Plant tissue culture rooms, mushroom growers and small assembly labs need a clean bench at which people can work face to face and pass ware to each other. The product is a double-sided vertical laminar flow cabinet on its own stand. It protects the work, not the user. Both long sides open for hands, and close between sessions while ultraviolet light disinfects the inside. Surfaces are wiped with 70% ethanol. Rooms are at 10 to 35 °C.

It is a middle-priced product: buyers compare prices, but expect years of daily use. The maker is a sheet-metal and welding shop. At this volume it cannot pay back press dies for large parts, and it has no furnace for heat treatment.

Users' service firms stock two spares that must fit: a HEPA filter in a flat frame of 1220 x 457 x 69 mm, and a 30 W UV-C tube, T8 with G13 caps, 895 mm long. The mains lead has an IEC C13 connector.

| Target | Value |
|---|---|
| Yearly volume | 400 |
| Bay it stands in | 1700 mm wide at most |
| Doorway it must roll through | 800 x 2000 mm clear |
| Mass | 220 kg at most |
| Worktop height | 800 to 1000 mm |
| Clear working width | 1200 mm or more |
| Hand opening, each long side | 0 to at least 250 mm, staying where it is left |
| Hand force to open or close | 30 N at most, with one hand |
| Air speed over the work | 0.3 to 0.5 m/s downward, also with a loaded filter |
| Filtration | 99.99% at 0.3 µm or better |
| Ultraviolet light | Off before either side is 10 mm open |
| Load on the worktop | 500 N on a hand-sized area, anywhere |
| Supply | 230 V, 600 W at most |
| Stability, on its feet | Stands when tilted 10° |

# The design

**Where the air comes from**

The stocked filter sets the plan. Its 1220 mm length needs a chamber a little longer, so I take 1340 mm between the side walls. The air box above is 514 mm deep, which leaves room for fixings around the 457 mm frame. At 0.3 to 0.5 m/s over 1.34 x 0.514 m I need 740 to 1240 m³/h.

A blower in the base would keep weight low, but the air must then climb the sides. At 1150 m³/h and 5 m/s that takes 0.064 m² of duct, or 108 mm across the full 590 mm depth. It would also need far more height than the 122 mm under the worktop. So the blower sits above the filter and draws through the roof. I choose a double-inlet EC blower rated 1150 m³/h at 320 Pa. A loaded filter takes about 250 Pa and the prefilter about 25 Pa.

The blower presses air into a shallow plenum that stands inside the suction room, so a leaking plenum seam returns air to the blower and not to the work. The 200 x 100 mm outlet throws air down at 0.319 / 0.02 = 16 m/s. That carries about 0.6 x 16² = 154 Pa of velocity pressure, more than a clean filter resists, and would give a fast patch below. A solid channel under the outlet takes the jet and turns it both ways along the filter.

The filter is pressed up against a foam gasket by twelve clips. Their height leaves 6.8 mm for a 10 mm gasket, a squeeze of 32%, so the fitter only tightens screws. Loading from below means that the filter leaves through the window and the blower stays put. A slotted stainless tray on eight screws guards the pleats and carries both lamps. It slides off its loosened screws by keyholes.

**Two panes that stay where they are left**

A pane hinged at its top would swing 560 mm out into the user's face, so the panes slide up. Each is toughened soda-lime glass, 1423 x 560 x 5 mm: 1.423 x 0.56 x 0.005 x 2500 = 10.0 kg, or 98 N. If friction alone held it, lifting would take over 196 N. I balance it with steel weights.

One weight per pane would be a 38.1 mm square bar some 890 mm long, in a shaft of 890 mm that must also allow 310 mm of travel. Two bars of 445 mm, 5.1 kg each, fit. A 2 mm rope runs from each top corner over an acetal pulley of 50 mm pitch diameter to its weight. The shafts are part of the PVC guides and set the thickness of the side walls: 38.1 mm of bar, about 1.2 mm play each side and 2.5 mm walls fit in the cavity between liner and shell. That gives 1440 mm outside.

Four foam strips in polyethylene liners pinch each pane and hold it against small errors of balance. Nylon shoes at the pane's corners keep it square when only one pull is lifted. Rubber buffers end the travel at both ends. Each weight then jerks its rope, so the pulleys run on M8 studs in 4.76 mm steel brackets.

For the ultraviolet light, a striker on each pane presses a microswitch when shut. The two switches are in series with the coils of the UV relays, so lifting either pane cuts the lamp without help from the controller. Slotted plates set the switching point.

**Worktop and stand**

The worktop is 1.52 mm stainless 304, bonded to five folded bearers at 322 mm pitch. About 187 mm is free between bonded flats. Taking a strip as wide as that span, held flat at both ends, 500 N gives 500 x 187 / 8 = 11.7 N m and 162 MPa, with about 1.6 mm of sag. Three bearers would leave 509 mm free, and sag grows with the square of the span to about 12 mm. Sealant lies flush round the top, so spills run over the sills and not into the base.

The stand is welded 38.1 mm steel tube with rails 50.8 mm high. It has four levelling feet at the corners and four braked castors beside the legs. The usual rule that three castors share the whole gives 220 / 3 = 73 kg, but a stand that rocks on two diagonal castors, as it may on a sill, puts 220 / 2 = 110 kg on each. So I buy machine castors rated 120 kg.

In line between the legs, castors with their wheels trailing inward would touch only 186 mm from the middle. I set their pivots 294 mm out, so that with 18 mm of trail they touch at 276 mm, as far out as the feet. Their rails run past the legs, 73 mm further in, where the brake pedals swing clear. Four short tubes join the rails to the legs, and welded caps shut their ends. Rolled lengthways, the wheels at one end trail away from their legs, so a castor with 110 kg on it bends its leg with 110 x 9.81 x (0.073 + 0.018) = 98 N m, or about 36 MPa. The feet wind up 10 mm to pass a door sill.

**Making 400 a year**

Nearly everything large is laser-cut and folded sheet, mostly 1.21 mm DC01 with one inside radius, which needs no dies of its own. Case and air box are separate weldments, so the powder gun reaches their insides before they meet. Floor and bearers are galvanised, because powder does not reach under the bearers. The diffuser's slots are punched on a turret. Tube and weight bar are sawn, pulleys turned, and pulls routed from polycarbonate sheet. The blower's gasket, the clamp pads and the buffers are cut with steel-rule dies. Only the bezel and the two key shapes are moulded, in ABS; they are small and need snug, even walls. Glass is cut, edged and drilled before it goes out for toughening, as it cannot be drilled afterwards.

Filter, blower, lamps, castors, feet, switches, bearings and the fused C14 inlet are bought.

Assembly runs from the ground up:

1. Weld and coat the stand, fit feet and castors, and bolt on the case with four M6 screws.
2. Fit sill buffers and guides, then lower in the air box and fix it with eight M4 screws.
3. Bond and seal the worktop, and fit the sash switches.
4. Lower in the panes from above, then fit weights, pulleys and ropes.
5. Fit blower, boards, wiring and control panel.
6. Bring filter, clips and diffuser in through the window.
7. Screw on the roof and lay in the prefilter.

**Against the brief**

- Volume: sheet, tube and turned parts suit 400 a year. The moulds for bezel and keys and the dies for the profiles of guides and shoes must be paid back over several years; not costed.
- Bay: met. The body is 1440 mm wide, and the castors swivel within that.
- Doorway: met in size, about 595 mm deep over the keys and 1888 mm high over the roof screws. At the floor it is up to 2 x (276 + 18 + 51) = 690 mm deep, for the castors' 18 mm of trail and 51 mm from pivot to pedal corner.
- Mass: 186 kg is the specified figure, and my piece-by-piece estimate is about 195 kg. Both are under 220 kg; to be weighed.
- Worktop height: met at 890 mm, or 915 mm with the feet wound out.
- Working width: met, 1340 mm.
- Hand opening: met, 309 mm under the edge seal on both sides. The strips' drag of about 10 N should hold a pane against 1 N of unbalance; to be tested.
- Hand force: estimated at 16 to 19 N in travel and up to 23 N at the stops; to be tested.
- Air speed: 0.319 / 0.688 = 0.46 m/s on average. Evenness, and the speed with a loaded filter, are to be tested. The 45 Pa left by filter and prefilter must cover slots, channel and diffuser; this is to be worked out.
- Filtration: the filter is rated 99.999% at 0.3 µm. Its seal is to be leak-tested on each cabinet.
- Ultraviolet: the switch should let go about 3 mm from shut; to be set and tested on each cabinet.
- Worktop load: met by the sum above, at the weakest place between bearers: 162 MPa, where 304 yields at about 205 MPa.
- Supply: met. Blower 330 W, lamps 46 W and boards make about 390 W of 600 W.
- Tilt: met. The feet stand 276 mm from the middle, so the centre of mass would have to be above 276 / tan 10° = 1565 mm, higher than the filter. The castors touch as far out, so the sum holds on them too.
- Spares and lead: met. The clips leave the filter 1.5 mm of play, the holders stand 896 mm apart for the 895 mm tube, and the inlet is a C14.
- Ethanol and 10 to 35 °C: not shown. Wiping trials are due on the ABS bezel, polycarbonate pulls and paint, and the bought units' temperature ratings must be checked.
- Years of daily use: not shown; ropes, strips and ultraviolet-lit PVC need life tests.
- Price: not costed.

Some weak spots stay open. A shut pane is not airtight at its top; whether to seal it is to be asked of the buyer. The castors take some foot room: about 1150 mm is free between them, and a pedal can stand 50 mm out in front of the body. If the stand rocks on two diagonal castors, each carries about 195 / 2 = 98 kg of its rated 120 kg, before any jolt. It must be rolled slowly, and sills are to be tested. A filter change means taking down the diffuser. Bleach must stay off the 304 worktop. The poles of the bought inlet must be checked with a meter before the first one is wired.

design.py (build123d, millimetres) builds the pieces and their assembly, and ends with product, the parts list, where each made piece names the folder of its shop programs. Its other words: bodies: what moves as one, the first standing still; joins: how the copies of a body hold; joints: a tree, each at 0 in the pose drawn; stops: copies that meet at the end of a range; loops: pins that close a linkage; couples: gears, screws, belts and cables; followers: pushed along until they touch; springs: their two ends; cables: drawn only; order: each copy with the way it comes from, and how far; show: about six seconds of the product at work; bends: pressed aside as the other moves; carries: the load of its use; yearly: how many are made in a year; spec: the ratings, loads, sizes and flows of such a product; harnesses: wires and cables with their ends, holds and runs, cut to length. Part 1 of 3:

FILE: design.py
"""Double-sided vertical laminar flow cabinet on a stand."""
from math import asin, degrees, radians, sin

from build123d import *

W, D, H = 1440, 590, 1885
T, T_TOP, T_CLIP, T_PLATE = 1.21, 1.52, 1.9, 4.76  # stock sheet: 18, 16 and 14 gauge, 3/16 inch
BEND_R = {T: 1.5, T_TOP: 1.6, T_CLIP: 2, T_PLATE: 5}  # inside radii
CORNERS = [(-1, -1), (1, -1), (-1, 1), (1, 1)]  # front left, front right, rear left, rear right
CLEAR = {3: 3.4, 4: 4.5, 5: 5.5, 6: 6.6}  # clearance holes
CLINCH_HOLE, CLINCH_H = {3: 4.2, 4: 5.4, 6: 8.7}, {3: 1.5, 4: 2, 6: 4}
WASHER_T = 1.6  # M6 washers
GROMMET_HOLE = 14

# Stand
STAND_H = 765
TUBE, RAIL_H, TUBE_WALL, TUBE_R = 38.1, 50.8, 1.6, 2
LEG_X, LEG_Y = (W - TUBE) / 2, (D - TUBE) / 2
FOOT_H, FOOT_AF, FOOT_STUD = 12, 32, 50
LEG_Z = FOOT_H + 10  # wound up, the feet pass a door sill
LEG_L = STAND_H - LEG_Z - T_PLATE
SPAN_X, SPAN_Y = W - 2 * TUBE, D - 2 * TUBE
TOP_RAIL_Z = STAND_H - RAIL_H / 2
END_RAIL_Z = TOP_RAIL_Z - RAIL_H - 3
CASTOR_H, CASTOR_WHEEL, CASTOR_TRAIL, CASTOR_SWEEP = 64, 50, 18, 51
CASTOR_X, CASTOR_Y = SPAN_X / 2 - CASTOR_SWEEP - 3, LEG_Y + CASTOR_TRAIL  # trailing inward, the wheels touch as far out as the feet
CASTOR_RAIL_L = 2 * CASTOR_Y + TUBE
CASTOR_TURNS = (-110, -60, 100, 90)
NUT_HOLE = 22  # takes the weld nut of a castor
PILOT_D, PILOT_H, WELD_NUT_H = 12.5, 1.15, 6.85  # weld nut M10, DIN 929
LOW_RAIL_Z = CASTOR_H + T_PLATE
STRETCHER_Y, REAR_RAIL_Z = 140, 187
POST_L = STAND_H - RAIL_H - REAR_RAIL_Z - TUBE / 2
VENT = 4
GUSSET, GUSSET_HOLE_AT = 110, 30
BOLTS = [(sx * (SPAN_X / 2 - GUSSET_HOLE_AT), sy * (SPAN_Y / 2 - GUSSET_HOLE_AT)) for sx, sy in CORNERS]

# Shell and chamber
CHAMBER_X, WORK_Z, WINDOW_TOP = 670, 890, 1440
IN_X, IN_Y, ROOF_Z = W / 2 - T, D / 2 - T, H - T  # inner faces of the shell
LAP = 20
BEARER_W, BEARER_L, BEARER_Z = 140, 576, WORK_Z - T_TOP
BEARER_XS = [i * 322 for i in range(-2, 3)]
HEADER_L, HEADER_H, HEADER_LEG, ROOF_LIP, RUB = 2 * CHAMBER_X - 4, 30, 8.5, 14, 9
HEADER_ZS = (WINDOW_TOP + HEADER_H / 2, H - ROOF_LIP - HEADER_H / 2)
SEALANT = 2  # joint round the worktop
JAMB = 37
BOX_Y = IN_Y - JAMB  # outer faces of the air box
CEILING_Z = 1460
FLANGE, TAB_W, TAB_L = 24, 30, 19
RIB_YS, RIB_L, RIB_NUT = (-145, 145), H - ROOF_LIP - 1 - BEARER_Z, 14  # uprights in the side walls
LINER_SCREWS = [(y, z) for y in RIB_YS for z in (1540, 1850)]
ROOF_SCREWS = [(x, sy * (BOX_Y - 14)) for sy in (-1, 1) for x in (-630, -210, 210, 630)]
DIFFUSER_SCREWS = [(x, sy * (BOX_Y - 11)) for sy in (-1, 1) for x in (-630, -210, 210, 630)]

# Sashes: the guide's section is measured outward from the jamb (u) and inward from the face (v)
GLASS, GLASS_V, GLASS_PLAY, SASH_H, SASH_CORNER = 5, 17.5, 2, 560, 2
STRIP_BASE, STRIP_W, STRIP_H, STRIP_U = (4.8, 0.8), 2.6, 4.5, 4.2  # slide-in seal for sash windows, 4.8 x 4.5
STRIP_SLOT, STRIP_MOUTH = (5.2, 2.1), (3.2, 1.1)  # its T-slot: widths and depths
SHOE_L, SHOE_WALL, SHOE_LEG, SHOE_PLAY = 50, 2, 4.5, 0.5
EDGE_SEAL = 5
TRAVEL, OPEN = 310, {-1: 237, 1: 88}  # front and rear opening
BUFFER_T, SILL_T = 4, 6
SHUT_Z = BEARER_Z + SILL_T
PULL_L, PULL_H, PULL_OUT, PULL_X, PULL_Z = 188, 8, 12.7, 408, 37
ROPE, PULLEY_PITCH, PULLEY_RIM, PULLEY_W, PULLEY_Z = 2, 50, 54, 12, 1849
AXLE_D, BEARING_D, BEARING_W, SPACER_L = 8, 22, 7, 15  # ball bearing 608
BEARING_FACE = 3  # from the rope's plane to the spacer
CIRCLIP_D, CIRCLIP_SLOT = 23, 1.1  # groove for DIN 472 22 x 1
PULLEY_SEAT, PULLEY_BORE, GROOVE_W = BEARING_D - 0.08, 19, ROPE + 1  # the seat is a press fit
ROPE_U = T + T_PLATE + SPACER_L + BEARING_FACE
PULLEY_V, WEIGHT_V = GLASS_V + PULLEY_PITCH / 2, GLASS_V + PULLEY_PITCH
GUIDE_WALL = 2.5
BORE = 2 * (ROPE_U - T - GUIDE_WALL)
SASH_W = 2 * (CHAMBER_X + ROPE_U + BORE / 2 - SHOE_WALL - SHOE_PLAY)
CLAMP_W, CLAMP_RISE, CLAMP_HOLE_Z, GLASS_HOLE = 26, 16, 35, 10
PAD_FREE, PAD_FITTED = 1.5, 1
BUSH_L = GLASS + 2 * PAD_FITTED
CLAMP_TOP, ROPE_HOLE = CLAMP_HOLE_Z + CLAMP_RISE, ROPE + 0.4
GLASS_HOLES = [(s * (CHAMBER_X + ROPE_U), SASH_H - CLAMP_HOLE_Z) for s in (-1, 1)]
STOP_Z = SHUT_Z + TRAVEL + SASH_H + CLAMP_RISE + BUFFER_T  # top of the guides
WEIGHT_BAR, WEIGHT_L = 38.1, 445  # a pair is sawn to match its sash within 100 g
WEIGHT_TOP = STOP_Z - 5  # with the sash shut
WEIGHT_TAP, WEIGHT_DRILL = 20, 24  # M6 for the terminal
AXLE_HOLE = (PULLEY_V, PULLEY_Z - STOP_Z, AXLE_D)  # for a clinch stud, which bears the weight's jerk when the sash meets a stop
BRACKET_SCREWS = [(75, 1858), (115, 1858), (115, 1820)]  # (v, z)

# UV interlock: a striker on each pane comes down on a switch's lever
SWITCH_Y, SWITCH_Z = 231.5, 1488
SWITCH_T, SWITCH_HOLES = 10.3, [(-11.1, -5.15), (11.1, 5.15)]  # V3 microswitch
SWITCH_X = CHAMBER_X - T_PLATE - SWITCH_T / 2
SWITCH_TABS = {"common": (-12.5, -10.5), "closed": (-17.4, 4.5), "open": (-17.4, -1.5)}
LEVER_AT, LEVER_L, LEVER_TILT, LEVER_SWING, PLUNGER_X = (-11.5, 8.2), 50, 11, 10.8, -1
PLATE_SCREWS, PLATE_SET = [(-60, 24), (-40, 24)], 5  # slots set the switch 1.2 past its click, with 2 of travel to spare
STRIKER_W, STRIKER_LAP, STRIKER_TOE, STRIKER_LIP, STRIKER_Z = 20, 40, 13, 14, SWITCH_Z + 11.3

# Air path
HEPA_L, HEPA_W, HEPA_H, HEPA_RIM, HEPA_Z = 1220, 457, 69, 18, 1482
SEAL_FREE, SEAL_FITTED = 10, 6.8
SEAT_Z = HEPA_Z + HEPA_H + SEAL_FITTED
CLIP_OUT, CLIP_PLAY = 14.5, 1.5  # screw and web, from the filter's frame
CLIPS = [*[(x, sy * (HEPA_W / 2 + CLIP_OUT), 90 - 90 * sy) for sy in (-1, 1) for x in (-480, -160, 160, 480)],
         *[(sx * (HEPA_L / 2 + CLIP_OUT), sy * 90, -90 * sx) for sx, sy in CORNERS]]  # place and turn
CLIP_SCREWS = [clip[:2] for clip in CLIPS]
HOOD_L, HOOD_W, HOOD_H = HEPA_L, 450, 62
DECK_Z = SEAT_Z + T + HOOD_H
BAFFLE_L, BAFFLE_W, BAFFLE_H = 360, 380, 46
WHEEL_D, WHEEL_Y, WHEEL_Z = 160, -85, 110
OUTLET, BLOWER_FLANGE, FLANGE_Y, FLANGE_T = (200, 100), (264, 232), -40, 3
BLOWER_SCREWS = [(sx * 118, FLANGE_Y + sy * 102) for sx, sy in CORNERS]
GASKET_W, GASKET_FREE = 10, 6
MOUNT_D, MOUNT_HOLE, MOUNT_LIP = 18, 14, 4  # rubber bushes, whose collar sets the gasket's squeeze
MOUNT_H = 2 * MOUNT_LIP + FLANGE_T
BLOWER_Z = DECK_Z + MOUNT_LIP
INTAKE_L, INTAKE_W, TRAY_H, MAT_T = 700, 400, 25, 10
TRAY_Z = ROOF_Z - TRAY_H
PERF, PERF_PITCH, PERF_COUNT = (50, 4), (18, 60), (73, 8)  # 18% open, over the whole ceiling

# Lamps
LED_L, LED_W, LED_H, LED_Y = 1030, 24, 38, -200
UV_L, UV_D, UV_DROP = 895, 26, 35  # T8 tube with G13 caps
LAMP_SCREWS = [(x, y) for y in (LED_Y, 0) for x in (-350, 350)]
LAMP_LEADS = [(420, LED_Y), (420, 0)]
KEYHOLE, KEYHOLE_L = 9.5, 6.5  # the diffuser hangs on its loosened screws, and slides off them to the right
DIFFUSER, DIFFUSER_RIM, DIFFUSER_CORNER = (2 * CHAMBER_X - 15, 2 * (BOX_Y + T + 0.5)), 10, 8
DIFFUSER_STUD, DIFFUSER_TIE = (481, 70), (559, 0)
DIFFUSER_HOLES = [(KEYHOLE, [(x - KEYHOLE_L, y) for x, y in DIFFUSER_SCREWS]), (CLEAR[4], LAMP_SCREWS), (GROMMET_HOLE, LAMP_LEADS), (4, [DIFFUSER_STUD])]

# Control panel, seen from the front about its middle; z = 0 is the cabinet's face
PANEL_X, PANEL_Z, PANEL_L, PANEL_H, PANEL_T, PANEL_WALL = 492, 1795, 246, 75, 3.5, 2
LCD_X, LCD_VIEW, LCD_SIZE = -31.5, (103, 55), (108, 60)
ARROW_KEY, ARROW_KEYS = (14, 20), [(41, 15), (41, -15)]
MODE_KEY, MODE_KEYS = (18, 13.5), [(80, 16), (80, 0), (80, -16)]
KEYS, KEY_WALL, KEY_PLAY = ARROW_KEYS + MODE_KEYS, 1.3, 0.45
PCB = 1.6
PCB_Z, TACT_H, TACT_HEAD, KEY_TRAVEL = -4.8, 7.3, 3.8, 0.3
TACT_LEGS = [(sx * 6.25, sy * 2.5) for sx, sy in CORNERS]
CONTROL_BOARD = (204, 62)
CONTROL_SCREWS = [(x, y) for x in (-96, 28, 96) for y in (-25, 25)]
PANEL_POSTS, POST_H = [(-114, 0), (114, 0)], 7
CLIP_H = POST_H + 0.5 + T_CLIP  # a clip bridges its post, so that the screw draws the bezel home
PANEL_LEAD = (60, 0)

# Electrics
POWER_BOARD, POWER_X, STANDOFF_H = (140, 100), 450, 10
POWER_SCREWS = [(sx * 65, sy * 45) for sx, sy in CORNERS]
POWER_Z = DECK_Z - T + STANDOFF_H
INLET_Y, INLET_Z, INLET_CUT = 30, 1660, (27.5, 47.5)  # IEC 60320 C14 with switch and fuse
INLET_SCREWS = [(-20, 0), (20, 0)]
POLES = (-3.5, 3.5)  # live and neutral, along the rocker's axis
ROCKER_AT, ROCKER_TILT = (0, 14, 2), 9
INLET_TABS = {"fused L": (-7, -15.5), "fused N": (7, -15.5), "earth": (0, -11.5),
              **{f"{side} {pole}": (x, ROCKER_AT[1] + y) for side, x in (("feed", -4), ("switched", 4)) for pole, y in zip("LN", POLES)}}
DECK_STUDS = [(570, 130), (300, 150), (530, 170), (-580, 0), (580, 20)]  # earths of supply, blower, diffuser, roof and case
ROOF_STUD, RIB_STUD_Z = (-400, 0), 1830
SEAT_LEADS = [(645, 200), (650, -42)]  # lamps, sash switches
LINER_LEADS = [(20, 1790), (INLET_Y + 70, INLET_Z)]  # the case's earth, mains
LINK = ["+5V", "GND", "FAN", "LIGHT", "UV", "PWM", "SENSE"]  # between the two boards

# Toggle of the inlet's switch, about the rocker's axis: in each pole a forked stem leads the blade over centre, under a sprung plunger
TRUNNION_D, TRUNNION_Y, STEM_D, STEM_L, FORK_H, TOGGLE_PLAY = 1.2, 7.3, 4, 11.6, 2.2, 0.1
PLUNGER_D, PLUNGER_L, SPRING_D, SPRING_WIRE, SPRING_FREE = 2.5, 3.7, 2.4, 0.3, 8
BLADE_Z, BLADE_HEAD, BLADE_TAIL, BLADE_W, BLADE_T, BLADE_EAR, BEAD_D = -15, 4.5, 6, 4, 0.6, 3, 1.6
POLE_ROOM, CONTACT, CONTACT_ARM = (8.4, 4.4, 22), (4, 1.6), 5
BLADE_TILT = degrees(asin(-BLADE_Z / BLADE_HEAD * sin(radians(ROCKER_TILT)))) - ROCKER_TILT
BEAD_REACH = BLADE_HEAD * sin(radians(BLADE_TILT)) / sin(radians(ROCKER_TILT))  # along the stem, off or on
SPRING_FITTED, PLUNGER_LIFT = BEAD_REACH - BEAD_D / 2 - PLUNGER_L, BEAD_REACH + BLADE_Z + BLADE_HEAD

UP, DOWN = (Align.CENTER, Align.CENTER, Align.MIN), (Align.CENTER, Align.CENTER, Align.MAX)


# ---- Stock shapes
def folded(points, length, t=T, plane=Plane.XY):
    """Sheet bent along a centre line, as long to either side of the line's plane."""
    with BuildPart() as sheet:
        with BuildSketch(plane):
            with BuildLine():
                FilletPolyline(*points, radius=BEND_R[t] + t / 2)
            trace(line_width=t)
        extrude(amount=length / 2, both=True)
    return sheet.part


def pan(length, width, height, short=0.5, t=T, sides="xy", shut=False):
    """A plate on z = 0 with its edges bent up. The bends end `short` before the corners; `shut` walls run on and meet for welding."""
    bend = BEND_R[t] + t
    flat_x, flat_y = length - 2 * bend * ("x" in sides), width - 2 * bend * ("y" in sides)
    with BuildPart() as sheet:
        Box(flat_x, flat_y, t, align=UP)
        for side, size, span, plane in ("x", length, flat_y, Plane.XZ), ("y", width, flat_x, Plane.YZ):
            if side in sides:
                edge = (size - t) / 2
                add(folded([(-edge, height), (-edge, t / 2), (edge, t / 2), (edge, height)], span - 2 * short, t, plane))
        if shut:
            with BuildSketch(Plane.XY.offset(bend)):
                Rectangle(length, width)
                Rectangle(length - 2 * t, width - 2 * t, mode=Mode.SUBTRACT)
                with GridLocations(length - t, width - t, 2, 2):
                    Rectangle(t + 0.4, t + 0.4, mode=Mode.SUBTRACT)
            extrude(amount=height - bend)
    return sheet.part


def bores(points, d, depth=2 * T_PLATE, plane=Plane.XY):
    """Round holes to subtract, as deep to either side of a plane."""
    with BuildPart() as holes:
        with BuildSketch(plane):
            with Locations(*points):
                Circle(d / 2)
        extrude(amount=depth, both=True)
    return holes.part


def tube(length, height=TUBE, holes=((0, VENT),)):
    """Stand tube along x, with holes (place, diameter) in its underside."""
    with BuildPart() as part:
        with BuildSketch(Plane.YZ):
            RectangleRounded(TUBE, height, TUBE_R)
            RectangleRounded(TUBE - 2 * TUBE_WALL, height - 2 * TUBE_WALL, TUBE_R - TUBE_WALL, mode=Mode.SUBTRACT)
        extrude(amount=length / 2, both=True)
        for x, d in holes:
            add(bores([(x, 0)], d, plane=Plane.XY.offset(-height / 2)), mode=Mode.SUBTRACT)
    return part.part


def ring(outside, bore, height):
    with BuildPart() as part:
        Cylinder(outside / 2, height, align=UP)
        Hole(bore / 2)
    return part.part


# ---- Stand
def make_leg():
    return tube(LEG_L, holes=())


def make_long_rail():
    return tube(SPAN_X, RAIL_H)


def make_end_rail():
    return tube(SPAN_Y, RAIL_H)


def make_castor_rail():
    return tube(CASTOR_RAIL_L, RAIL_H, [(-CASTOR_Y, NUT_HOLE), (CASTOR_Y, NUT_HOLE)])


def make_castor_stub():
    """Joins a castor rail to a leg."""
    return tube(SPAN_X / 2 - CASTOR_X - TUBE / 2, RAIL_H)


def make_rail_cap():
    with BuildPart() as cap:
        with BuildSketch():
            RectangleRounded(TUBE, RAIL_H, TUBE_R)
        extrude(amount=T_CLIP)
    return cap.part


def make_low_stretcher():
    return tube(2 * CASTOR_X - TUBE)


def make_stretcher():
    return tube(SPAN_X)


def make_post():
    return tube(POST_L)


def make_foot_plate():
    with BuildPart() as plate:
        with BuildSketch():
            RectangleRounded(TUBE, TUBE, TUBE_R)
        extrude(amount=T_PLATE)
        Hole(PILOT_D / 2 + 0.1)
    return plate.part


def make_gusset():
    """Lies flush with the rails and is welded from below."""
    with BuildPart() as gusset:
        with BuildSketch():
            Polygon((0, 0), (GUSSET, 0), (GUSSET, 10), (10, GUSSET), (0, GUSSET), align=None)
            with Locations((GUSSET_HOLE_AT, GUSSET_HOLE_AT)):
                Circle(4, mode=Mode.SUBTRACT)  # room for the welded frame's scatter
        extrude(amount=T_PLATE)
    return gusset.part


# ---- Shell; z = 0 is its underside
def shell_half():
    """One face with its window, one side wall, and a lap that lies inside the other half."""
    x, y, height = (W - T) / 2, (D - T) / 2, H - STAND_H
    with BuildPart() as half:
        with Locations((0, 0, height / 2)):
            add(folded([(-x, IN_Y), (-x, -y), (x - T, -y), (x - T, LAP - y)], height))
        with BuildSketch(Plane.XZ.offset(y)):
            with Locations((0, (WORK_Z + WINDOW_TOP) / 2 - STAND_H)):
                RectangleRounded(2 * CHAMBER_X, WINDOW_TOP - WORK_Z, 1)
        extrude(amount=T, both=True, mode=Mode.SUBTRACT)
    return half.part


def make_front_shell():
    with BuildPart() as shell:
        add(shell_half())
        with BuildSketch(Plane((PANEL_X, -D / 2, PANEL_Z - STAND_H), (1, 0, 0), (0, -1, 0))):
            RectangleRounded(CONTROL_BOARD[0] + 3, CONTROL_BOARD[1] + 3, 2)
            with Locations(*PANEL_POSTS):
                Circle(3.5)
        extrude(amount=-T, mode=Mode.SUBTRACT)
    return shell.part


def make_rear_shell():
    with BuildPart() as shell:
        add(shell_half().rotate(Axis.Z, 180))
        with BuildSketch(Plane.YZ.offset(IN_X)):
            with Locations((INLET_Y, INLET_Z - STAND_H)):
                RectangleRounded(*INLET_CUT, 1)
                with Locations(*INLET_SCREWS):
                    Circle(CLINCH_HOLE[3] / 2)
        extrude(amount=T, mode=Mode.SUBTRACT)
    return shell.part


def make_floor():
    with BuildPart() as floor:
        add(pan(2 * IN_X, 2 * IN_Y, LAP, short=LAP))
        add(bores(BOLTS, CLINCH_HOLE[6]), mode=Mode.SUBTRACT)
    return floor.part


def make_bearer():
    return pan(BEARER_W, BEARER_L, BEARER_Z - STAND_H - T, short=0, sides="x")


def make_header():
    return pan(HEADER_L, HEADER_H, HEADER_LEG, short=0, sides="y")


def make_rub_strip():
    """Stands proud of its header, so that a pane that is bowed outward meets no steel."""
    with BuildPart() as strip:
        Box(HEADER_L, RUB, RUB)
    return strip.part


def make_wall_rib():
    """Stands on a bearer between side wall and liner; x points outward from the liner."""
    depth = IN_X - CHAMBER_X - T
    with BuildPart() as rib:
        with Locations(Location((depth / 2, -RIB_NUT, RIB_L / 2), (-90, 0, 0))):
            add(pan(depth, RIB_L, FLANGE, short=0, sides="x"))
        add(bores([(0, z - BEARER_Z) for _, z in LINER_SCREWS[:2]], CLINCH_HOLE[4], plane=Plane.YZ), mode=Mode.SUBTRACT)
        add(bores([(depth / 2, RIB_STUD_Z - BEARER_Z)], 4, plane=Plane.XZ.offset(RIB_NUT)), mode=Mode.SUBTRACT)
    return rib.part


def make_worktop():
    """Only earthed sheet and class II lamps are near it, so it has no earth wire."""
    return pan(2 * (CHAMBER_X - SEALANT), 2 * (IN_Y - SEALANT), 15, short=0, t=T_TOP, sides="y")


def make_sealant():
    """Fills the joint round the worktop flush with the sills, so that spills run off and not into the base."""
    with BuildPart() as bead:
        with BuildSketch():
            Rectangle(2 * CHAMBER_X, 2 * IN_Y)
            Rectangle(2 * (CHAMBER_X - SEALANT), 2 * (IN_Y - 2 * SEALANT), mode=Mode.SUBTRACT)
        extrude(amount=T_TOP)
        add(make_worktop(), mode=Mode.SUBTRACT)
    return bead.part


def make_left_liner():
    """Side of the chamber and end of the air box; x points outward."""
    with BuildPart() as liner:
        with BuildSketch(Plane.YZ):
            Rectangle(2 * BOX_Y, ROOF_Z - BEARER_Z, align=(Align.CENTER, Align.MIN))
            with Locations(*[(s * (IN_Y - v), z - BEARER_Z) for v, z in BRACKET_SCREWS for s in (-1, 1)]):
                SlotCenterToCenter(3, CLEAR[4], rotation=90, mode=Mode.SUBTRACT)  # the bracket comes down on its guide
            with Locations(*[(y, z - BEARER_Z) for y, z in LINER_SCREWS]):
                Circle(CLEAR[5] / 2, mode=Mode.SUBTRACT)
        extrude(amount=T)
    return liner.part


def make_right_liner():
    with BuildPart() as liner:
        add(make_left_liner())
        with BuildSketch(Plane.YZ):
            with Locations(*[(y, z - BEARER_Z) for y, z in LINER_LEADS]):
                Circle(GROMMET_HOLE / 2)
            with Locations(*[(sy * (SWITCH_Y + y), SWITCH_Z + z - BEARER_Z) for sy in (-1, 1) for y, z in PLATE_SCREWS]):
                Circle(CLINCH_HOLE[4] / 2)
        extrude(amount=T, mode=Mode.SUBTRACT)
    return liner.part


def make_rear_bulkhead():
    """Long wall of the air box: its tabs carry the diffuser, its top flange the roof."""
    web, top = BOX_Y - T / 2, ROOF_Z - CEILING_Z - 1.5 * T
    with BuildPart() as wall:
        add(folded([(web, BEND_R[T] + T), (web, top), (BOX_Y - FLANGE, top)], 2 * CHAMBER_X, plane=Plane.YZ))
        with Locations(*[(x, 0) for x, _ in DIFFUSER_SCREWS[4:]]):
            add(folded([(BOX_Y - TAB_L, T / 2), (web, T / 2), (web, TAB_L)], TAB_W, plane=Plane.YZ))
        add(bores(DIFFUSER_SCREWS[4:], CLINCH_HOLE[4], T), mode=Mode.SUBTRACT)
        add(bores(ROOF_SCREWS[4:], CLINCH_HOLE[4], plane=Plane.XY.offset(top)), mode=Mode.SUBTRACT)
        with BuildSketch(Plane.XZ.offset(-BOX_Y)):
            with Locations((SWITCH_X, STRIKER_Z + 2 - CEILING_Z - T)):
                SlotOverall(24, 10, rotation=90)  # passes the switch's lever
        extrude(amount=T, mode=Mode.SUBTRACT)
    return wall.part


def make_front_bulkhead():
    behind_panel = Plane((PANEL_X, -BOX_Y, PANEL_Z - CEILING_Z - T), (1, 0, 0), (0, -1, 0))
    with BuildPart() as wall:
        add(make_rear_bulkhead().mirror(Plane.XZ))
        add(bores([PANEL_LEAD], GROMMET_HOLE, plane=behind_panel), mode=Mode.SUBTRACT)
        add(bores(PANEL_POSTS, 9, plane=behind_panel), mode=Mode.SUBTRACT)  # for the screwdriver
    return wall.part


def make_roof():
    """Drawn upside down."""
    with BuildPart() as roof:
        add(pan(2 * IN_X - 3, 2 * IN_Y - 3, ROOF_LIP, short=LAP))
        with BuildSketch():
            RectangleRounded(INTAKE_L, INTAKE_W, 1)
        extrude(amount=T, mode=Mode.SUBTRACT)
        add(bores(ROOF_SCREWS, CLEAR[5]), mode=Mode.SUBTRACT)
        add(bores([ROOF_STUD], 4), mode=Mode.SUBTRACT)
    return roof.part


# ---- Air path
def make_intake_tray():
    with BuildPart() as tray:
        add(pan(INTAKE_L + 2 * T, INTAKE_W + 2 * T, TRAY_H, shut=True))
        with BuildSketch():
            with GridLocations(12, 124, 56, 3):
                SlotOverall(116, 8, rotation=90)  # too narrow for a finger
        extrude(amount=T, mode=Mode.SUBTRACT)
    return tray.part


def make_prefilter_frame():
    """Drawn upside down."""
    with BuildPart() as frame:
        add(pan(INTAKE_L - 4, INTAKE_W - 4, MAT_T + T))
        with BuildSketch():
            with GridLocations(INTAKE_L / 2 - 8, INTAKE_W / 2 - 8, 2, 2):
                RectangleRounded(INTAKE_L / 2 - 28, INTAKE_W / 2 - 28, 5)
        extrude(amount=T, mode=Mode.SUBTRACT)
    return frame.part


def make_prefilter_mat():
    with BuildPart() as mat:
        with BuildSketch():
            RectangleRounded(INTAKE_L - 10, INTAKE_W - 10, 2)
        extrude(amount=MAT_T)
    return mat.part


def make_filter_seat():
    """Outside the plenum it has the blower's suction above it: its bushings let no unfiltered air down."""
    with BuildPart() as seat:
        add(pan(2 * CHAMBER_X, 2 * (BOX_Y - T), 15))
        with BuildSketch():
            RectangleRounded(HEPA_L - 2 * HEPA_RIM, HEPA_W - 2 * HEPA_RIM, 2)
            with Locations(*SEAT_LEADS):
                Circle(GROMMET_HOLE / 2)
        extrude(amount=T, mode=Mode.SUBTRACT)
        add(bores(CLIP_SCREWS, CLINCH_HOLE[6]), mode=Mode.SUBTRACT)
    return seat.part


def make_plenum():
    """Its deck lies under z = 0; the corners are welded shut."""
    with BuildPart() as plenum:
        add(pan(HOOD_L, HOOD_W, HOOD_H, shut=True).rotate(Axis.X, 180))
        with BuildSketch():
            RectangleRounded(*OUTLET, 2)
        extrude(amount=-T, mode=Mode.SUBTRACT)
        add(bores(BLOWER_SCREWS, CLINCH_HOLE[6]), mode=Mode.SUBTRACT)
        add(bores([(POWER_X + x, y) for x, y in POWER_SCREWS], 4.2), mode=Mode.SUBTRACT)
        add(bores(DECK_STUDS, 4), mode=Mode.SUBTRACT)
    return plenum.part


def make_baffle():
    """A plain channel under the blower: it takes the jet, turns it both ways along the filter, and stiffens the deck."""
    y = BAFFLE_W / 2
    return folded([(-y - LAP, -T / 2), (-y, -T / 2), (-y, -BAFFLE_H), (y, -BAFFLE_H), (y, -T / 2), (y + LAP, -T / 2)], BAFFLE_L, plane=Plane.YZ)


def make_filter_clip():
    """Its height sets the squeeze of the filter's seal, its web the filter's place; the screw is at the origin."""
    web, toe = CLIP_PLAY + T_CLIP / 2 - CLIP_OUT, HEPA_Z - SEAT_Z - T_CLIP / 2
    with BuildPart() as clip:
        add(folded([(9, -T_CLIP / 2), (web, -T_CLIP / 2), (web, toe), (web - HEPA_RIM, toe)], 50, T_CLIP, Plane.YZ))
        add(bores([(0, 0)], CLEAR[6]), mode=Mode.SUBTRACT)
    return clip.part


def make_blower_gasket():
    with BuildPart() as gasket:
        with BuildSketch():
            RectangleRounded(OUTLET[0] + 2 * GASKET_W, OUTLET[1] + 2 * GASKET_W, GASKET_W)
            RectangleRounded(*OUTLET, 2, mode=Mode.SUBTRACT)
        extrude(amount=GASKET_FREE)
    return gasket.part


def perforation():
    """Places of the diffuser's slots, row by row; the sheet stays plain round its holes and its tie mount."""
    plain = [(DIFFUSER_TIE, 10), *[(at, 4) for at in DIFFUSER_SCREWS], *[(at, d / 2) for d, places in DIFFUSER_HOLES for at in places]]
    grid = sorted((place.position.Y, place.position.X) for place in GridLocations(*PERF_PITCH, *PERF_COUNT).local_locations)
    return [(x, y) for y, x in grid if all(abs(x - a) > r + PERF[1] + 2 or abs(y - b) > r + PERF[0] / 2 + 2 for (a, b), r in plain)]


def diffuser_tray():
    return pan(*DIFFUSER, DIFFUSER_RIM, short=DIFFUSER_CORNER)


def make_diffuser():
    """A shallow tray whose long rims lie outside the air box; the gaps at its ends wash the liners with air."""
    with BuildPart() as diffuser:
        add(diffuser_tray())
        with BuildSketch():
            with Locations(*perforation()):
                SlotOverall(*PERF, rotation=90)
            for d, places in DIFFUSER_HOLES:
                with Locations(*places):
                    Circle(d / 2)
            with Locations(*[(x - KEYHOLE_L / 2, y) for x, y in DIFFUSER_SCREWS]):
                SlotCenterToCenter(KEYHOLE_L, CLEAR[4])
        extrude(amount=T, mode=Mode.SUBTRACT, clean=False)
    return diffuser.part


# ---- Sashes
def make_sash():
    """It lies flat, its lower edge on the x axis."""
    with BuildPart() as sash:
        with BuildSketch():
            RectangleRounded(SASH_W, SASH_H, SASH_CORNER, align=(Align.CENTER, Align.MIN))
            with Locations(*GLASS_HOLES):
                Circle(GLASS_HOLE / 2, mode=Mode.SUBTRACT)
        extrude(amount=GLASS / 2, both=True)
    return sash.part


def make_pull():
    with BuildPart() as pull:
        with BuildSketch():
            SlotOverall(PULL_L, PULL_H)
        extrude(amount=PULL_OUT)
    return pull.part


def shoe_section():
    """The pane's edge lies on the y axis."""
    y = GLASS / 2
    half = [(0, y), (-SHOE_LEG, y), (-SHOE_LEG, y + SHOE_WALL), (SHOE_WALL, y + SHOE_WALL)]
    return half + [(a, -b) for a, b in half[::-1]]


def make_shoe():
    """Slides on the far wall of the guide, and keeps a pane that is lifted by one pull square."""
    with BuildPart() as shoe:
        with BuildSketch():
            Polygon(*shoe_section(), align=None)
        extrude(amount=SHOE_L / 2, both=True)
    return shoe.part


def make_striker():
    """Bonded to the pane's inner face, which is y = 0; z = 0 is the underside of its toe, whose lip lets no lever get above it."""
    drop, mid = STRIKER_Z - SHUT_Z - SASH_H + STRIKER_LAP, T_TOP / 2
    return folded([(mid, -drop), (mid, mid), (STRIKER_TOE - mid, mid), (STRIKER_TOE - mid, STRIKER_LIP)], STRIKER_W, T_TOP, Plane.YZ)


def make_switch_blank():
    """About the switch's middle."""
    with BuildPart() as plate:
        with BuildSketch():
            with Locations((-68, -11)):
                RectangleRounded(86, 46, 3, align=(Align.MIN, Align.MIN))
            with Locations(*PLATE_SCREWS):
                SlotCenterToCenter(PLATE_SET, CLEAR[4], rotation=90, mode=Mode.SUBTRACT)
        extrude(amount=T_PLATE / 2, both=True)
    return plate.part


def make_switch_plate():
    with BuildPart() as plate:
        add(make_switch_blank())
        add(bores(SWITCH_HOLES, 3), mode=Mode.SUBTRACT)
    return plate.part


def guide_section():
    """Outline and weight shaft of the extruded jamb: the sash runs between two lips, its clamp and shoes in the room behind them."""
    w, near, far = GUIDE_WALL, ROPE_U - BORE / 2, ROPE_U + BORE / 2
    v0, v1, step = WEIGHT_V - BORE / 2, WEIGHT_V + BORE / 2, JAMB - 1
    flank = [(STRIP_MOUTH[0] / 2, 0), (STRIP_MOUTH[0] / 2, STRIP_MOUTH[1]), (STRIP_SLOT[0] / 2, STRIP_MOUTH[1]), (STRIP_SLOT[0] / 2, STRIP_SLOT[1])]
    lip = [(0, 0), *[(STRIP_U - a, b) for a, b in flank], *[(STRIP_U + a, b) for a, b in flank[::-1]], (2 * STRIP_U, 0), (2 * STRIP_U, 4), (w, 4)]
    front, back = [[(u, GLASS_V + s * (GLASS / 2 + GLASS_PLAY + v)) for u, v in lip] for s in (-1, 1)]
    outside = [(0, 0), (far + w - 1.5, 0), (far + w, 1.5), (far + w, v1 + w), (T, v1 + w), (T, step), (0, step)]
    room = [*back, (w, step - w), (near, step - w), (near, v0 - w), (far, v0 - w), (far, w), (w, w), *front[::-1]]
    return outside, room, [(near, v0), (far, v0), (far, v1), (near, v1)]


def make_guide():
    outside, room, shaft = guide_section()
    with BuildPart() as guide:
        with BuildSketch():
            Polygon(*outside, *room, align=None)
            Polygon(*shaft, align=None, mode=Mode.SUBTRACT)
        extrude(amount=(STOP_Z - SHUT_Z) / 2, both=True)
    return guide.part


def make_sill_buffer():
    """The guide stands on it, in sealant: it shuts the guide's foot, higher than a spill can stand, and stops the sash."""
    with BuildPart() as pad:
        with BuildSketch():
            Polygon(*guide_section()[0], align=None)
        extrude(amount=SILL_T / 2, both=True)
    return pad.part


def make_top_buffer():
    with BuildPart() as pad:
        with BuildSketch():
            RectangleRounded(CLAMP_W + 4, 20, 1)
            with Locations((CLAMP_W / 2, 0)):
                SlotCenterToCenter(CLAMP_W, 5, mode=Mode.SUBTRACT)  # passes the rope
        extrude(amount=BUFFER_T)
    return pad.part


def make_clamp_blank():
    """Straddles the glass; its bolt is on the y axis."""
    y, crown = (BUSH_L + T_TOP) / 2, CLAMP_TOP - T_TOP / 2
    with BuildPart() as clamp:
        add(folded([(-y, -CLAMP_W / 2), (-y, crown), (y, crown), (y, -CLAMP_W / 2)], CLAMP_W, T_TOP, Plane.YZ))
        add(bores([(0, 0)], CLEAR[5], plane=Plane.XZ), mode=Mode.SUBTRACT)
    return clamp.part


def make_rope_clamp():
    with BuildPart() as clamp:
        add(make_clamp_blank())
        add(bores([(0, 0)], ROPE_HOLE, plane=Plane.XY.offset(CLAMP_TOP)), mode=Mode.SUBTRACT)
    return clamp.part


def make_clamp_pad():
    with BuildPart() as pad:
        with BuildSketch():
            RectangleRounded(CLAMP_W, CLAMP_W, 2)
            Circle(GLASS_HOLE / 2, mode=Mode.SUBTRACT)
        extrude(amount=PAD_FREE / 2, both=True)
    return pad.part


def make_weight():
    with BuildPart() as weight:
        Box(WEIGHT_BAR, WEIGHT_BAR, WEIGHT_L, align=DOWN)
        Cylinder(3, WEIGHT_TAP, align=DOWN, mode=Mode.SUBTRACT)
        Cylinder(2.5, WEIGHT_DRILL, align=DOWN, mode=Mode.SUBTRACT)
        with Locations((0, 0, -WEIGHT_DRILL)):
            Cone(0, 2.5, 1.5, align=DOWN, mode=Mode.SUBTRACT)
    return weight.part


def make_pulley():
    with BuildPart() as pulley:
        Cylinder(PULLEY_RIM / 2, PULLEY_W)
        with BuildSketch(Plane.XZ):
            with Locations(((PULLEY_PITCH - ROPE) / 2, 0)):
                SlotOverall(PULLEY_W, GROOVE_W, align=(Align.MIN, Align.CENTER))
        revolve(axis=Axis.Z, mode=Mode.SUBTRACT)
        with Locations((0, 0, BEARING_FACE - BEARING_W)):
            Cylinder(PULLEY_SEAT / 2, PULLEY_W, align=UP, mode=Mode.SUBTRACT)
        with Locations((0, 0, BEARING_FACE)):
            Cylinder(CIRCLIP_D / 2, CIRCLIP_SLOT, align=UP, mode=Mode.SUBTRACT)
        Hole(PULLEY_BORE / 2)
    return pulley.part


def make_bracket_blank():
    """For the front right corner, in u and v; z = 0 is the guide's top. Its foot stops the sash; its hood keeps a slack rope in the groove."""
    web, hood = T + T_PLATE / 2, PULLEY_Z + (PULLEY_RIM + T_PLATE) / 2 + 1.2 - STOP_Z
    low, top = 20, PULLEY_Z + 20 - STOP_Z
    v0, v1, v2 = 1, JAMB + 1, 125
    with BuildPart() as bracket:
        with Locations((0, (v0 + v1) / 2)):
            add(folded([(web, top), (web, T_PLATE / 2), (46.5, T_PLATE / 2)], v1 - v0, T_PLATE, Plane.XZ))
        with Locations((0, PULLEY_V)):
            add(folded([(web, low), (web, hood), (ROPE_U + 12, hood)], 36, T_PLATE, Plane.XZ))
        with BuildSketch(Plane.YZ.offset(T)):
            Polygon((v1, low), (v2, low), (v2, top), (v1, top), align=None)
        extrude(amount=T_PLATE)
        with BuildSketch():
            with Locations((ROPE_U + 15, GLASS_V)):
                SlotCenterToCenter(30, 5)  # passes the rope
        extrude(amount=T_PLATE, mode=Mode.SUBTRACT)
    return bracket.part


def bracket_threads():
    return [(v, z - STOP_Z, 4) for v, z in BRACKET_SCREWS]


def make_pulley_bracket():
    with BuildPart() as bracket:
        add(make_bracket_blank())
        for v, z, d in AXLE_HOLE, *bracket_threads():
            add(bores([(v, z)], d, plane=Plane.YZ.offset(T)), mode=Mode.SUBTRACT)
    return bracket.part


def make_mirrored_bracket():
    return make_pulley_bracket().mirror(Plane.XZ)


# ---- Control panel
def make_bezel():
    inside = PANEL_T - PANEL_WALL
    with BuildPart() as bezel:
        with BuildSketch():
            RectangleRounded(PANEL_L, PANEL_H, 1.5)
        extrude(amount=PANEL_T, taper=2)
        chamfer(bezel.faces().sort_by(Axis.Z)[-1].edges(), 1)
        with BuildSketch():
            RectangleRounded(PANEL_L - 2 * PANEL_WALL, PANEL_H - 2 * PANEL_WALL, 1)
        extrude(amount=inside, taper=2, mode=Mode.SUBTRACT)
        fillet(bezel.edges().filter_by_position(Axis.Z, inside - 0.1, inside + 0.1), 0.6)
        with BuildSketch(Plane.XY.offset(inside)):
            with Locations((LCD_X, 0)):
                RectangleRounded(*LCD_VIEW, 1)
            for (w, h), places in (ARROW_KEY, ARROW_KEYS), (MODE_KEY, MODE_KEYS):
                with Locations(*places):
                    RectangleRounded(w + 2 * KEY_PLAY, h + 2 * KEY_PLAY, 1.8)
        extrude(amount=PANEL_WALL, mode=Mode.SUBTRACT)
        for places, end in (CONTROL_SCREWS, PCB_Z), (PANEL_POSTS, -T - POST_H):
            with Locations(*[(x, y, end) for x, y in places]):
                Cone(2.9, 3.1, inside - end, align=UP)  # screw bosses
                Cone(1.15, 1.04, inside - end + 0.6, align=UP, mode=Mode.SUBTRACT)
        fillet(bezel.edges().filter_by(GeomType.CIRCLE).filter_by(lambda e: abs(e.radius - 3.1) < 0.01), 0.5)
    return bezel.part


def key(w, h):
    """A cap that is pressed on the square head of its switch; its wings keep it behind the bezel."""
    head = PCB_Z + TACT_H
    with BuildPart() as cap:
        with BuildSketch():
            RectangleRounded(w, h, 1.5)
        extrude(amount=PANEL_T + 1, taper=1)
        fillet(cap.faces().sort_by(Axis.Z)[-1].edges(), 0.6)
        with BuildSketch():
            RectangleRounded(w + 3, h - 4, 0.6)
        extrude(amount=1.2, taper=1)
        with BuildSketch():
            RectangleRounded(w - 2 * KEY_WALL, h - 2 * KEY_WALL, 0.6)
        extrude(amount=head, taper=1, mode=Mode.SUBTRACT)
        fillet(cap.edges().filter_by_position(Axis.Z, head - 0.1, head + 0.1), 0.4)
        with Locations((0, 0, head)):
            Cylinder(3.3, head, align=DOWN)
            Box(TACT_HEAD - 0.05, TACT_HEAD - 0.05, head, align=DOWN, mode=Mode.SUBTRACT)
        fillet(cap.edges().filter_by(GeomType.CIRCLE).filter_by(lambda e: abs(e.radius - 3.3) < 0.01).sort_by(Axis.Z)[-1], 0.4)
    return cap.part


def make_arrow_key():
    return key(*ARROW_KEY)


def make_mode_key():
    return key(*MODE_KEY)


def make_panel_clip():
    with BuildPart() as clip:
        add(pan(18, 22, CLIP_H, short=0, t=T_CLIP, sides="y"))
        add(bores([(0, 0)], CLEAR[3]), mode=Mode.SUBTRACT)
    return clip.part


def bare_board(size, screws):
    with BuildPart() as board:
        with BuildSketch():
            Rectangle(*size)
            with Locations(*screws):
                Circle(1.6, mode=Mode.SUBTRACT)
        extrude(amount=PCB)
    return board.part


def make_control_board():
    return bare_board(CONTROL_BOARD, CONTROL_SCREWS) - bores([(x + a, y + b) for x, y in KEYS for a, b in TACT_LEGS], 1.2)


def make_power_board():
    return bare_board(POWER_BOARD, POWER_SCREWS)


# ---- Bought units
def make_hepa_frame():
    with BuildPart() as frame:
        Box(HEPA_L, HEPA_W, HEPA_H, align=UP)
        Box(HEPA_L - 2 * HEPA_RIM, HEPA_W - 2 * HEPA_RIM, HEPA_H, align=UP, mode=Mode.SUBTRACT)
    return frame.part


def make_hepa_media():
    with BuildPart() as pack:
        with Locations((0, 0, HEPA_H / 2)):
            Box(HEPA_L - 2 * HEPA_RIM, HEPA_W - 2 * HEPA_RIM, 56)  # the pleats are drawn as a block
    return pack.part


def make_filter_gasket():
    """Stuck under the seat; the filter's frame is pressed into it."""
    with BuildPart() as seal:
        with BuildSketch():
            Rectangle(HEPA_L - 4, HEPA_W - 4)
            Rectangle(HEPA_L - 2 * HEPA_RIM + 4, HEPA_W - 2 * HEPA_RIM + 4, mode=Mode.SUBTRACT)
        extrude(amount=-SEAL_FREE)
    return seal.part


def make_blower_scroll():
    """Double inlet; the outlet flange lies on z = 0."""
    axle = Plane((0, WHEEL_Y, WHEEL_Z), (0, 1, 0), (1, 0, 0))
    with BuildPart() as scroll:
        with BuildSketch():
            with Locations((0, FLANGE_Y)):
                RectangleRounded(*BLOWER_FLANGE, 4)
            with Locations(*BLOWER_SCREWS):
                Circle(MOUNT_HOLE / 2, mode=Mode.SUBTRACT)
        extrude(amount=FLANGE_T)
        for wall, mode in (1, Mode.ADD), (0, Mode.SUBTRACT):
            y, z = OUTLET[1] / 2 + wall, WHEEL_Z - 20
            with BuildSketch(Plane.YZ):
                with BuildLine():
                    Polyline((WHEEL_Y, 20 - wall), (-y, 20 - wall), (-y, 0), (y, 0), (y, z))
                    RadiusArc((y, z), (WHEEL_Y, z + y - WHEEL_Y), WHEEL_Y - y)
                    SagittaArc((WHEEL_Y, z + y - WHEEL_Y), (WHEEL_Y, 20 - wall), -102 - wall)
                make_face()
            extrude(amount=OUTLET[0] / 2 + wall, both=True, mode=mode)
        add(bores([(0, 0)], WHEEL_D - 24, OUTLET[0], axle), mode=Mode.SUBTRACT)
        with Locations(axle):
            Cylinder(10, OUTLET[0] + 6)  # the stator's shaft
            with Locations((0, 0, OUTLET[0] / 2 + 2.5), (0, 0, -OUTLET[0] / 2 - 2.5)):
                Box(WHEEL_D + 10, 20, 3)
        with Locations((OUTLET[0] / 2 + 16, 15, 70)):
            Box(30, 50, 60)  # terminal box
    return scroll.part


def make_blower_wheel():
    with BuildPart() as wheel:
        with BuildSketch():
            with PolarLocations(WHEEL_D / 2 - 7, 24):
                Rectangle(13, 0.8, rotation=-35)  # forward-curved blades are drawn flat
        extrude(amount=OUTLET[0] / 2 - 6, both=True)
        Cylinder(WHEEL_D / 2, 2)
        Cylinder(45, 80)  # the motor's outer rotor
        Hole(10.1)
    return wheel.part


def make_blower_mount():
    with BuildPart() as mount:
        Cylinder(MOUNT_D / 2, MOUNT_LIP, align=UP)
        Cylinder(MOUNT_HOLE / 2, MOUNT_LIP + FLANGE_T, align=UP)
        Hole(5)
    return mount.part


def make_slide_strip():
    """Its base lies on y = 0; its round nose is pressed 0.4 by the pane. It is slid in from above, held by a spot of hot melt at its head,
    and renewed with the pane in place."""
    with BuildPart() as strip:
        with BuildSketch():
            Rectangle(*STRIP_BASE, align=UP[1:])
            Rectangle(STRIP_W, STRIP_H - STRIP_W / 2, align=UP[1:])
            with Locations((0, STRIP_H - STRIP_W / 2)):
                Circle(STRIP_W / 2)
        extrude(amount=STOP_Z - SHUT_Z - 1)
    return strip.part


def make_edge_seal():
    """Hollow D section under the pane's edge, between the jambs."""
    with BuildPart() as seal:
        for wall, mode in (0, Mode.ADD), (0.6, Mode.SUBTRACT):
            with BuildSketch(Plane.YZ):
                with Locations((-EDGE_SEAL / 2, 0)):
                    Circle(GLASS / 2 - wall)
                    Rectangle(EDGE_SEAL / 2 - wall, GLASS - 2 * wall, align=(Align.MIN, Align.CENTER))
            extrude(amount=CHAMBER_X - 1, both=True, mode=mode)
    return seal.part


def batten_holes():
    """Two M4 inserts, and the recess of its push-in terminal."""
    return bores([(x, 0) for x, _ in LAMP_SCREWS[:2]], 4) + bores([(LAMP_LEADS[0][0], 0)], GROMMET_HOLE + 2, 8)


def make_led_batten():
    with BuildPart() as batten:
        Box(LED_L, LED_W, LED_H, align=DOWN)
        fillet(batten.edges().filter_by(Axis.X).group_by(Axis.Z)[0], 6)
        add(batten_holes(), mode=Mode.SUBTRACT)
    return batten.part


def make_uv_batten():
    """Ballast housing with two G13 holders."""
    with BuildPart() as batten:
        Box(UV_L + 18, UV_D, 18, align=DOWN)
        with BuildSketch(Plane.YZ.offset(UV_L / 2 + 0.5), Plane.YZ.offset(-UV_L / 2 - 9)):
            with Locations((0, -UV_DROP)):
                Circle(UV_D / 2)
                Rectangle(UV_D, UV_DROP, align=(Align.CENTER, Align.MIN))
        extrude(amount=8.5)
        with BuildSketch(Plane.YZ):
            with Locations((0, -UV_DROP)):
                Circle(7.6)  # the pins enter by the slot and lock with a quarter turn
                Rectangle(2.7, UV_D, align=(Align.CENTER, Align.MAX))
        extrude(amount=UV_L / 2 + 7.5, both=True, mode=Mode.SUBTRACT)
        add(batten_holes(), mode=Mode.SUBTRACT)
    return batten.part


def make_uv_tube():
    with BuildPart() as lamp:
        with BuildSketch(Plane.YZ):
            Circle(UV_D / 2)
        extrude(amount=UV_L / 2, both=True)
        add(bores([(-6.35, 0), (6.35, 0)], 2.5, UV_L / 2 + 7, Plane.YZ))  # G13 pins
    return lamp.part


def make_castor_stem():
    with BuildPart() as stem:
        Cylinder(5, 25, align=UP)
        Cylinder(16, 4, align=DOWN)
        Cylinder(6, 8.4, align=DOWN)
        with Locations((0, 0, -6.4)):
            Cylinder(8.5, 2, align=DOWN)  # the king pin's riveted end
    return stem.part

def make_castor_fork():
    axle = CASTOR_WHEEL / 2 - CASTOR_H
    with BuildPart() as fork:
        with BuildSketch(Plane.XZ):
            with Locations((0, -5.2)):
                Rectangle(32, 2)
            with Locations((CASTOR_TRAIL, axle)):
                Circle(8)
            make_hull()
        extrude(amount=17, both=True)
        with Locations((0, 0, -6.2)):
            Box(CASTOR_H, 28, CASTOR_H, align=DOWN, mode=Mode.SUBTRACT)
        with BuildSketch(Plane.XZ):
            Polygon((10, -6.2), (30, -10), (49, -10), (49, -13), (30, -13), (10, -9.2), align=None)  # the brake's pedal is drawn fixed
        extrude(amount=14, both=True)
        add(bores([(CASTOR_TRAIL, axle)], 6, 19, Plane.XZ))
        add(bores([(0, 0)], 12.2, 7), mode=Mode.SUBTRACT)
    return fork.part


def make_castor_wheel():
    with BuildPart() as wheel:
        Cylinder(CASTOR_WHEEL / 2, 27.6)
        fillet(wheel.edges().filter_by(GeomType.CIRCLE), 4)
        Hole(3.1)
    return wheel.part


def make_foot():
    """A spanner takes it by its base."""
    with BuildPart() as foot:
        with BuildSketch() as base:
            RegularPolygon(FOOT_AF / 2, 6, major_radius=False)
            fillet(base.vertices(), 3)
        extrude(amount=FOOT_H)
        chamfer(foot.faces().sort_by(Axis.Z)[0].edges(), 1)
        Cylinder(5, FOOT_H + FOOT_STUD, align=UP)
    return foot.part


def make_switch_body():
    """V3 microswitch on its side, the lever toward +y."""
    with BuildPart() as body:
        with BuildSketch():
            RectangleRounded(27.8, 15.9, 1)
            with Locations(*SWITCH_HOLES):
                Circle(1.55, mode=Mode.SUBTRACT)
        extrude(amount=SWITCH_T / 2, both=True)
        with Locations(*[(*LEVER_AT, s * (SWITCH_T / 2 - 1.2)) for s in (-1, 1)]):
            Box(3, 2, 2.4)
        with Locations(LEVER_AT):
            Cylinder(0.8, 8.3, mode=Mode.SUBTRACT)
        with Locations((PLUNGER_X, 7.95)):
            Cylinder(2, 12, rotation=(90, 0, 0), mode=Mode.SUBTRACT)
        with Locations(*SWITCH_TABS.values()):
            Box(9, 0.5, 4.8)
        with Locations((SWITCH_TABS["common"][0] + 4.5, SWITCH_TABS["common"][1] - 0.25)):
            Box(0.5, 3, 4.8, align=(Align.CENTER, Align.MIN, Align.CENTER))
    return body.part


def make_switch_lever():
    with BuildPart() as lever:
        with Locations(Location((*LEVER_AT, 0), (0, 0, LEVER_TILT))):
            Cylinder(0.7, 8.1)
            with Locations((LEVER_L / 2, 0.65)):
                Box(LEVER_L, 0.5, 4.4)
        with Locations((PLUNGER_X, 8.85)):
            Cylinder(1.5, 4, rotation=(90, 0, 0))
    return lever.part


def pole_room():
    """The blade's ears bear in the feed terminal; its tail lies on a rest at -x when off, and on the switched contact at +x when on."""
    length, width, depth = POLE_ROOM
    with BuildPart() as room:
        with BuildSketch(Plane.XZ):
            Rectangle(length, depth, align=(Align.CENTER, Align.MAX))
            with Locations(*[Pos(0, BLADE_Z) * Rot(0, 0, s * BLADE_TILT) * Pos(s * (BLADE_T + CONTACT[0]) / 2, -CONTACT_ARM) for s in (-1, 1)]):
                SlotOverall(*CONTACT, mode=Mode.SUBTRACT)
        extrude(amount=width / 2, both=True)
        add(bores([(0, BLADE_Z)], BLADE_T + TOGGLE_PLAY, BLADE_EAR + TOGGLE_PLAY, Plane.XZ))
    return room.part


def make_inlet():
    # Pins, terminals and contacts are drawn as one with the housing
    with BuildPart() as inlet:
        with BuildSketch():
            RectangleRounded(31, 51.5, 2)
            with Locations(*INLET_SCREWS):
                Circle(5)
            make_hull()
        extrude(amount=3)
        with BuildSketch():
            RectangleRounded(INLET_CUT[0] - 0.4, INLET_CUT[1] - 0.4, 2.3)
        extrude(amount=-24)
        with BuildSketch(Plane.XY.offset(3)):
            with Locations((0, -13.5)):
                Polygon((-12.3, -8.3), (12.3, -8.3), (12.3, 3.3), (7.3, 8.3), (-7.3, 8.3), (-12.3, 3.3), align=None)
        extrude(amount=-16.5, mode=Mode.SUBTRACT)
        with Locations((-7, -15.5, -14), (7, -15.5, -14), (0, -11.5, -14)):
            Box(2, 4, 15.5, align=UP)  # C14 pins
        with Locations(*[(*at, -24) for at in INLET_TABS.values()]):
            Box(0.8, 4.8, 16)
        with Locations((0, 14, 3)):
            Box(19.2, 13, 18, mode=Mode.SUBTRACT)  # the rocker's well
        with Locations(ROCKER_AT):
            add(bores([(0, 0)], TRUNNION_D + TOGGLE_PLAY, TRUNNION_Y + TOGGLE_PLAY, Plane.XZ), mode=Mode.SUBTRACT)
            with Locations(*[(0, y) for y in POLES]):
                add(pole_room(), mode=Mode.SUBTRACT)
        with Locations((0, 0.3, 3)):
            Box(24, 8, 1)  # the fuse's drawer is drawn shut and fixed
        with Locations(*[(*at, 3) for at in INLET_SCREWS]):
            CounterSinkHole(CLEAR[3] / 2, 3.36, counter_sink_angle=90)
    return inlet.part


def make_rocker():
    with BuildPart() as rocker:
        with BuildSketch(Plane.XZ):
            Polygon((-8.8, 3.2), (0, 1.8), (8.8, 3.2), (8.2, -3), (-8.2, -3), align=None)
        extrude(amount=6.3, both=True)
        Cylinder(TRUNNION_D / 2, 2 * TRUNNION_Y, rotation=(90, 0, 0))
        with Locations(*[(0, y) for y in POLES]):
            Cylinder(STEM_D / 2, STEM_L, align=DOWN)
            Cylinder((PLUNGER_D + TOGGLE_PLAY) / 2, STEM_L, align=DOWN, mode=Mode.SUBTRACT)
        with Locations((0, 0, -STEM_L)):
            Box(BEAD_D + TOGGLE_PLAY, 2 * TRUNNION_Y, FORK_H, align=UP, mode=Mode.SUBTRACT)
    return rocker.part


def make_rocker_plunger():
    with BuildPart() as plunger:
        Cylinder(PLUNGER_D / 2, PLUNGER_L, align=DOWN)
    return plunger.part


def make_rocker_spring():
    return ring(SPRING_D, SPRING_D - 2 * SPRING_WIRE, SPRING_FITTED)


def make_contact_blade():
    """Rocks on its two ears, at the origin."""
    with BuildPart() as blade:
        with BuildSketch(Plane.XZ):
            with Locations((0, (BLADE_HEAD - BLADE_TAIL) / 2)):
                SlotCenterToCenter(BLADE_HEAD + BLADE_TAIL, BLADE_T, rotation=90)
            with Locations((0, BLADE_HEAD)):
                Circle(BEAD_D / 2)
        extrude(amount=BLADE_W / 2, both=True)
        Cylinder(BLADE_T / 2, 2 * BLADE_EAR, rotation=(90, 0, 0))
    return blade.part


def make_display():
    with BuildPart() as display:
        Box(*LCD_SIZE, 5.8, align=UP)
    return display.part


def make_tact_body():
    with BuildPart() as body:
        Box(12, 12, 3.5, align=UP)
        with Locations((0, 0, 2.2)):
            Cylinder(3.5, 2, align=UP, mode=Mode.SUBTRACT)
        for x, y in TACT_LEGS:
            with Locations((x, y, 1.3)):
                Box(0.3, 1, 4.8, align=DOWN)
            with Locations((0, y, 1.3)):
                Box(2 * abs(x), 1, 0.3, align=DOWN)
    return body.part


def make_tact_button():
    with BuildPart() as button:
        with Locations((0, 0, 2.2 + KEY_TRAVEL)):
            Cylinder(3.4, 1.8, align=UP)
        with Locations((0, 0, TACT_H)):
            Box(TACT_HEAD, TACT_HEAD, 3.1, align=DOWN)
    return button.part


def make_rope_terminal():
    with BuildPart() as terminal:
        with Locations((0, 0, -14)):
            Cylinder(3, 22, align=UP)
            Cylinder(2.5, 38, align=UP)  # the sleeve that is swaged on the rope
    return terminal.part


def make_tie_mount():
    with BuildPart() as mount:
        Box(20, 20, 1.5, align=UP)
        Box(8, 9, 5, align=UP)
        with Locations((0, 0, 1.5)):
            Box(5, 9, 2, align=UP, mode=Mode.SUBTRACT)
    return mount.part


def make_grommet():
    """Snap bushing; its flange lies on z = 0."""
    r, grip = GROMMET_HOLE / 2 - 0.15, 1.6
    with BuildPart() as grommet:
        with BuildSketch(Plane.XZ):
            Polygon((5.75, 1.2), (8.5, 1.2), (8.5, 0), (r, 0), (r, -grip), (r + 0.7, -grip), (r - 0.2, -4), (5.75, -4), align=None)
        revolve(axis=Axis.Z)
        with PolarLocations(r, 6):
            Box(4, 1.5, 4, align=DOWN, mode=Mode.SUBTRACT)  # slits between its fingers
    return grommet.part
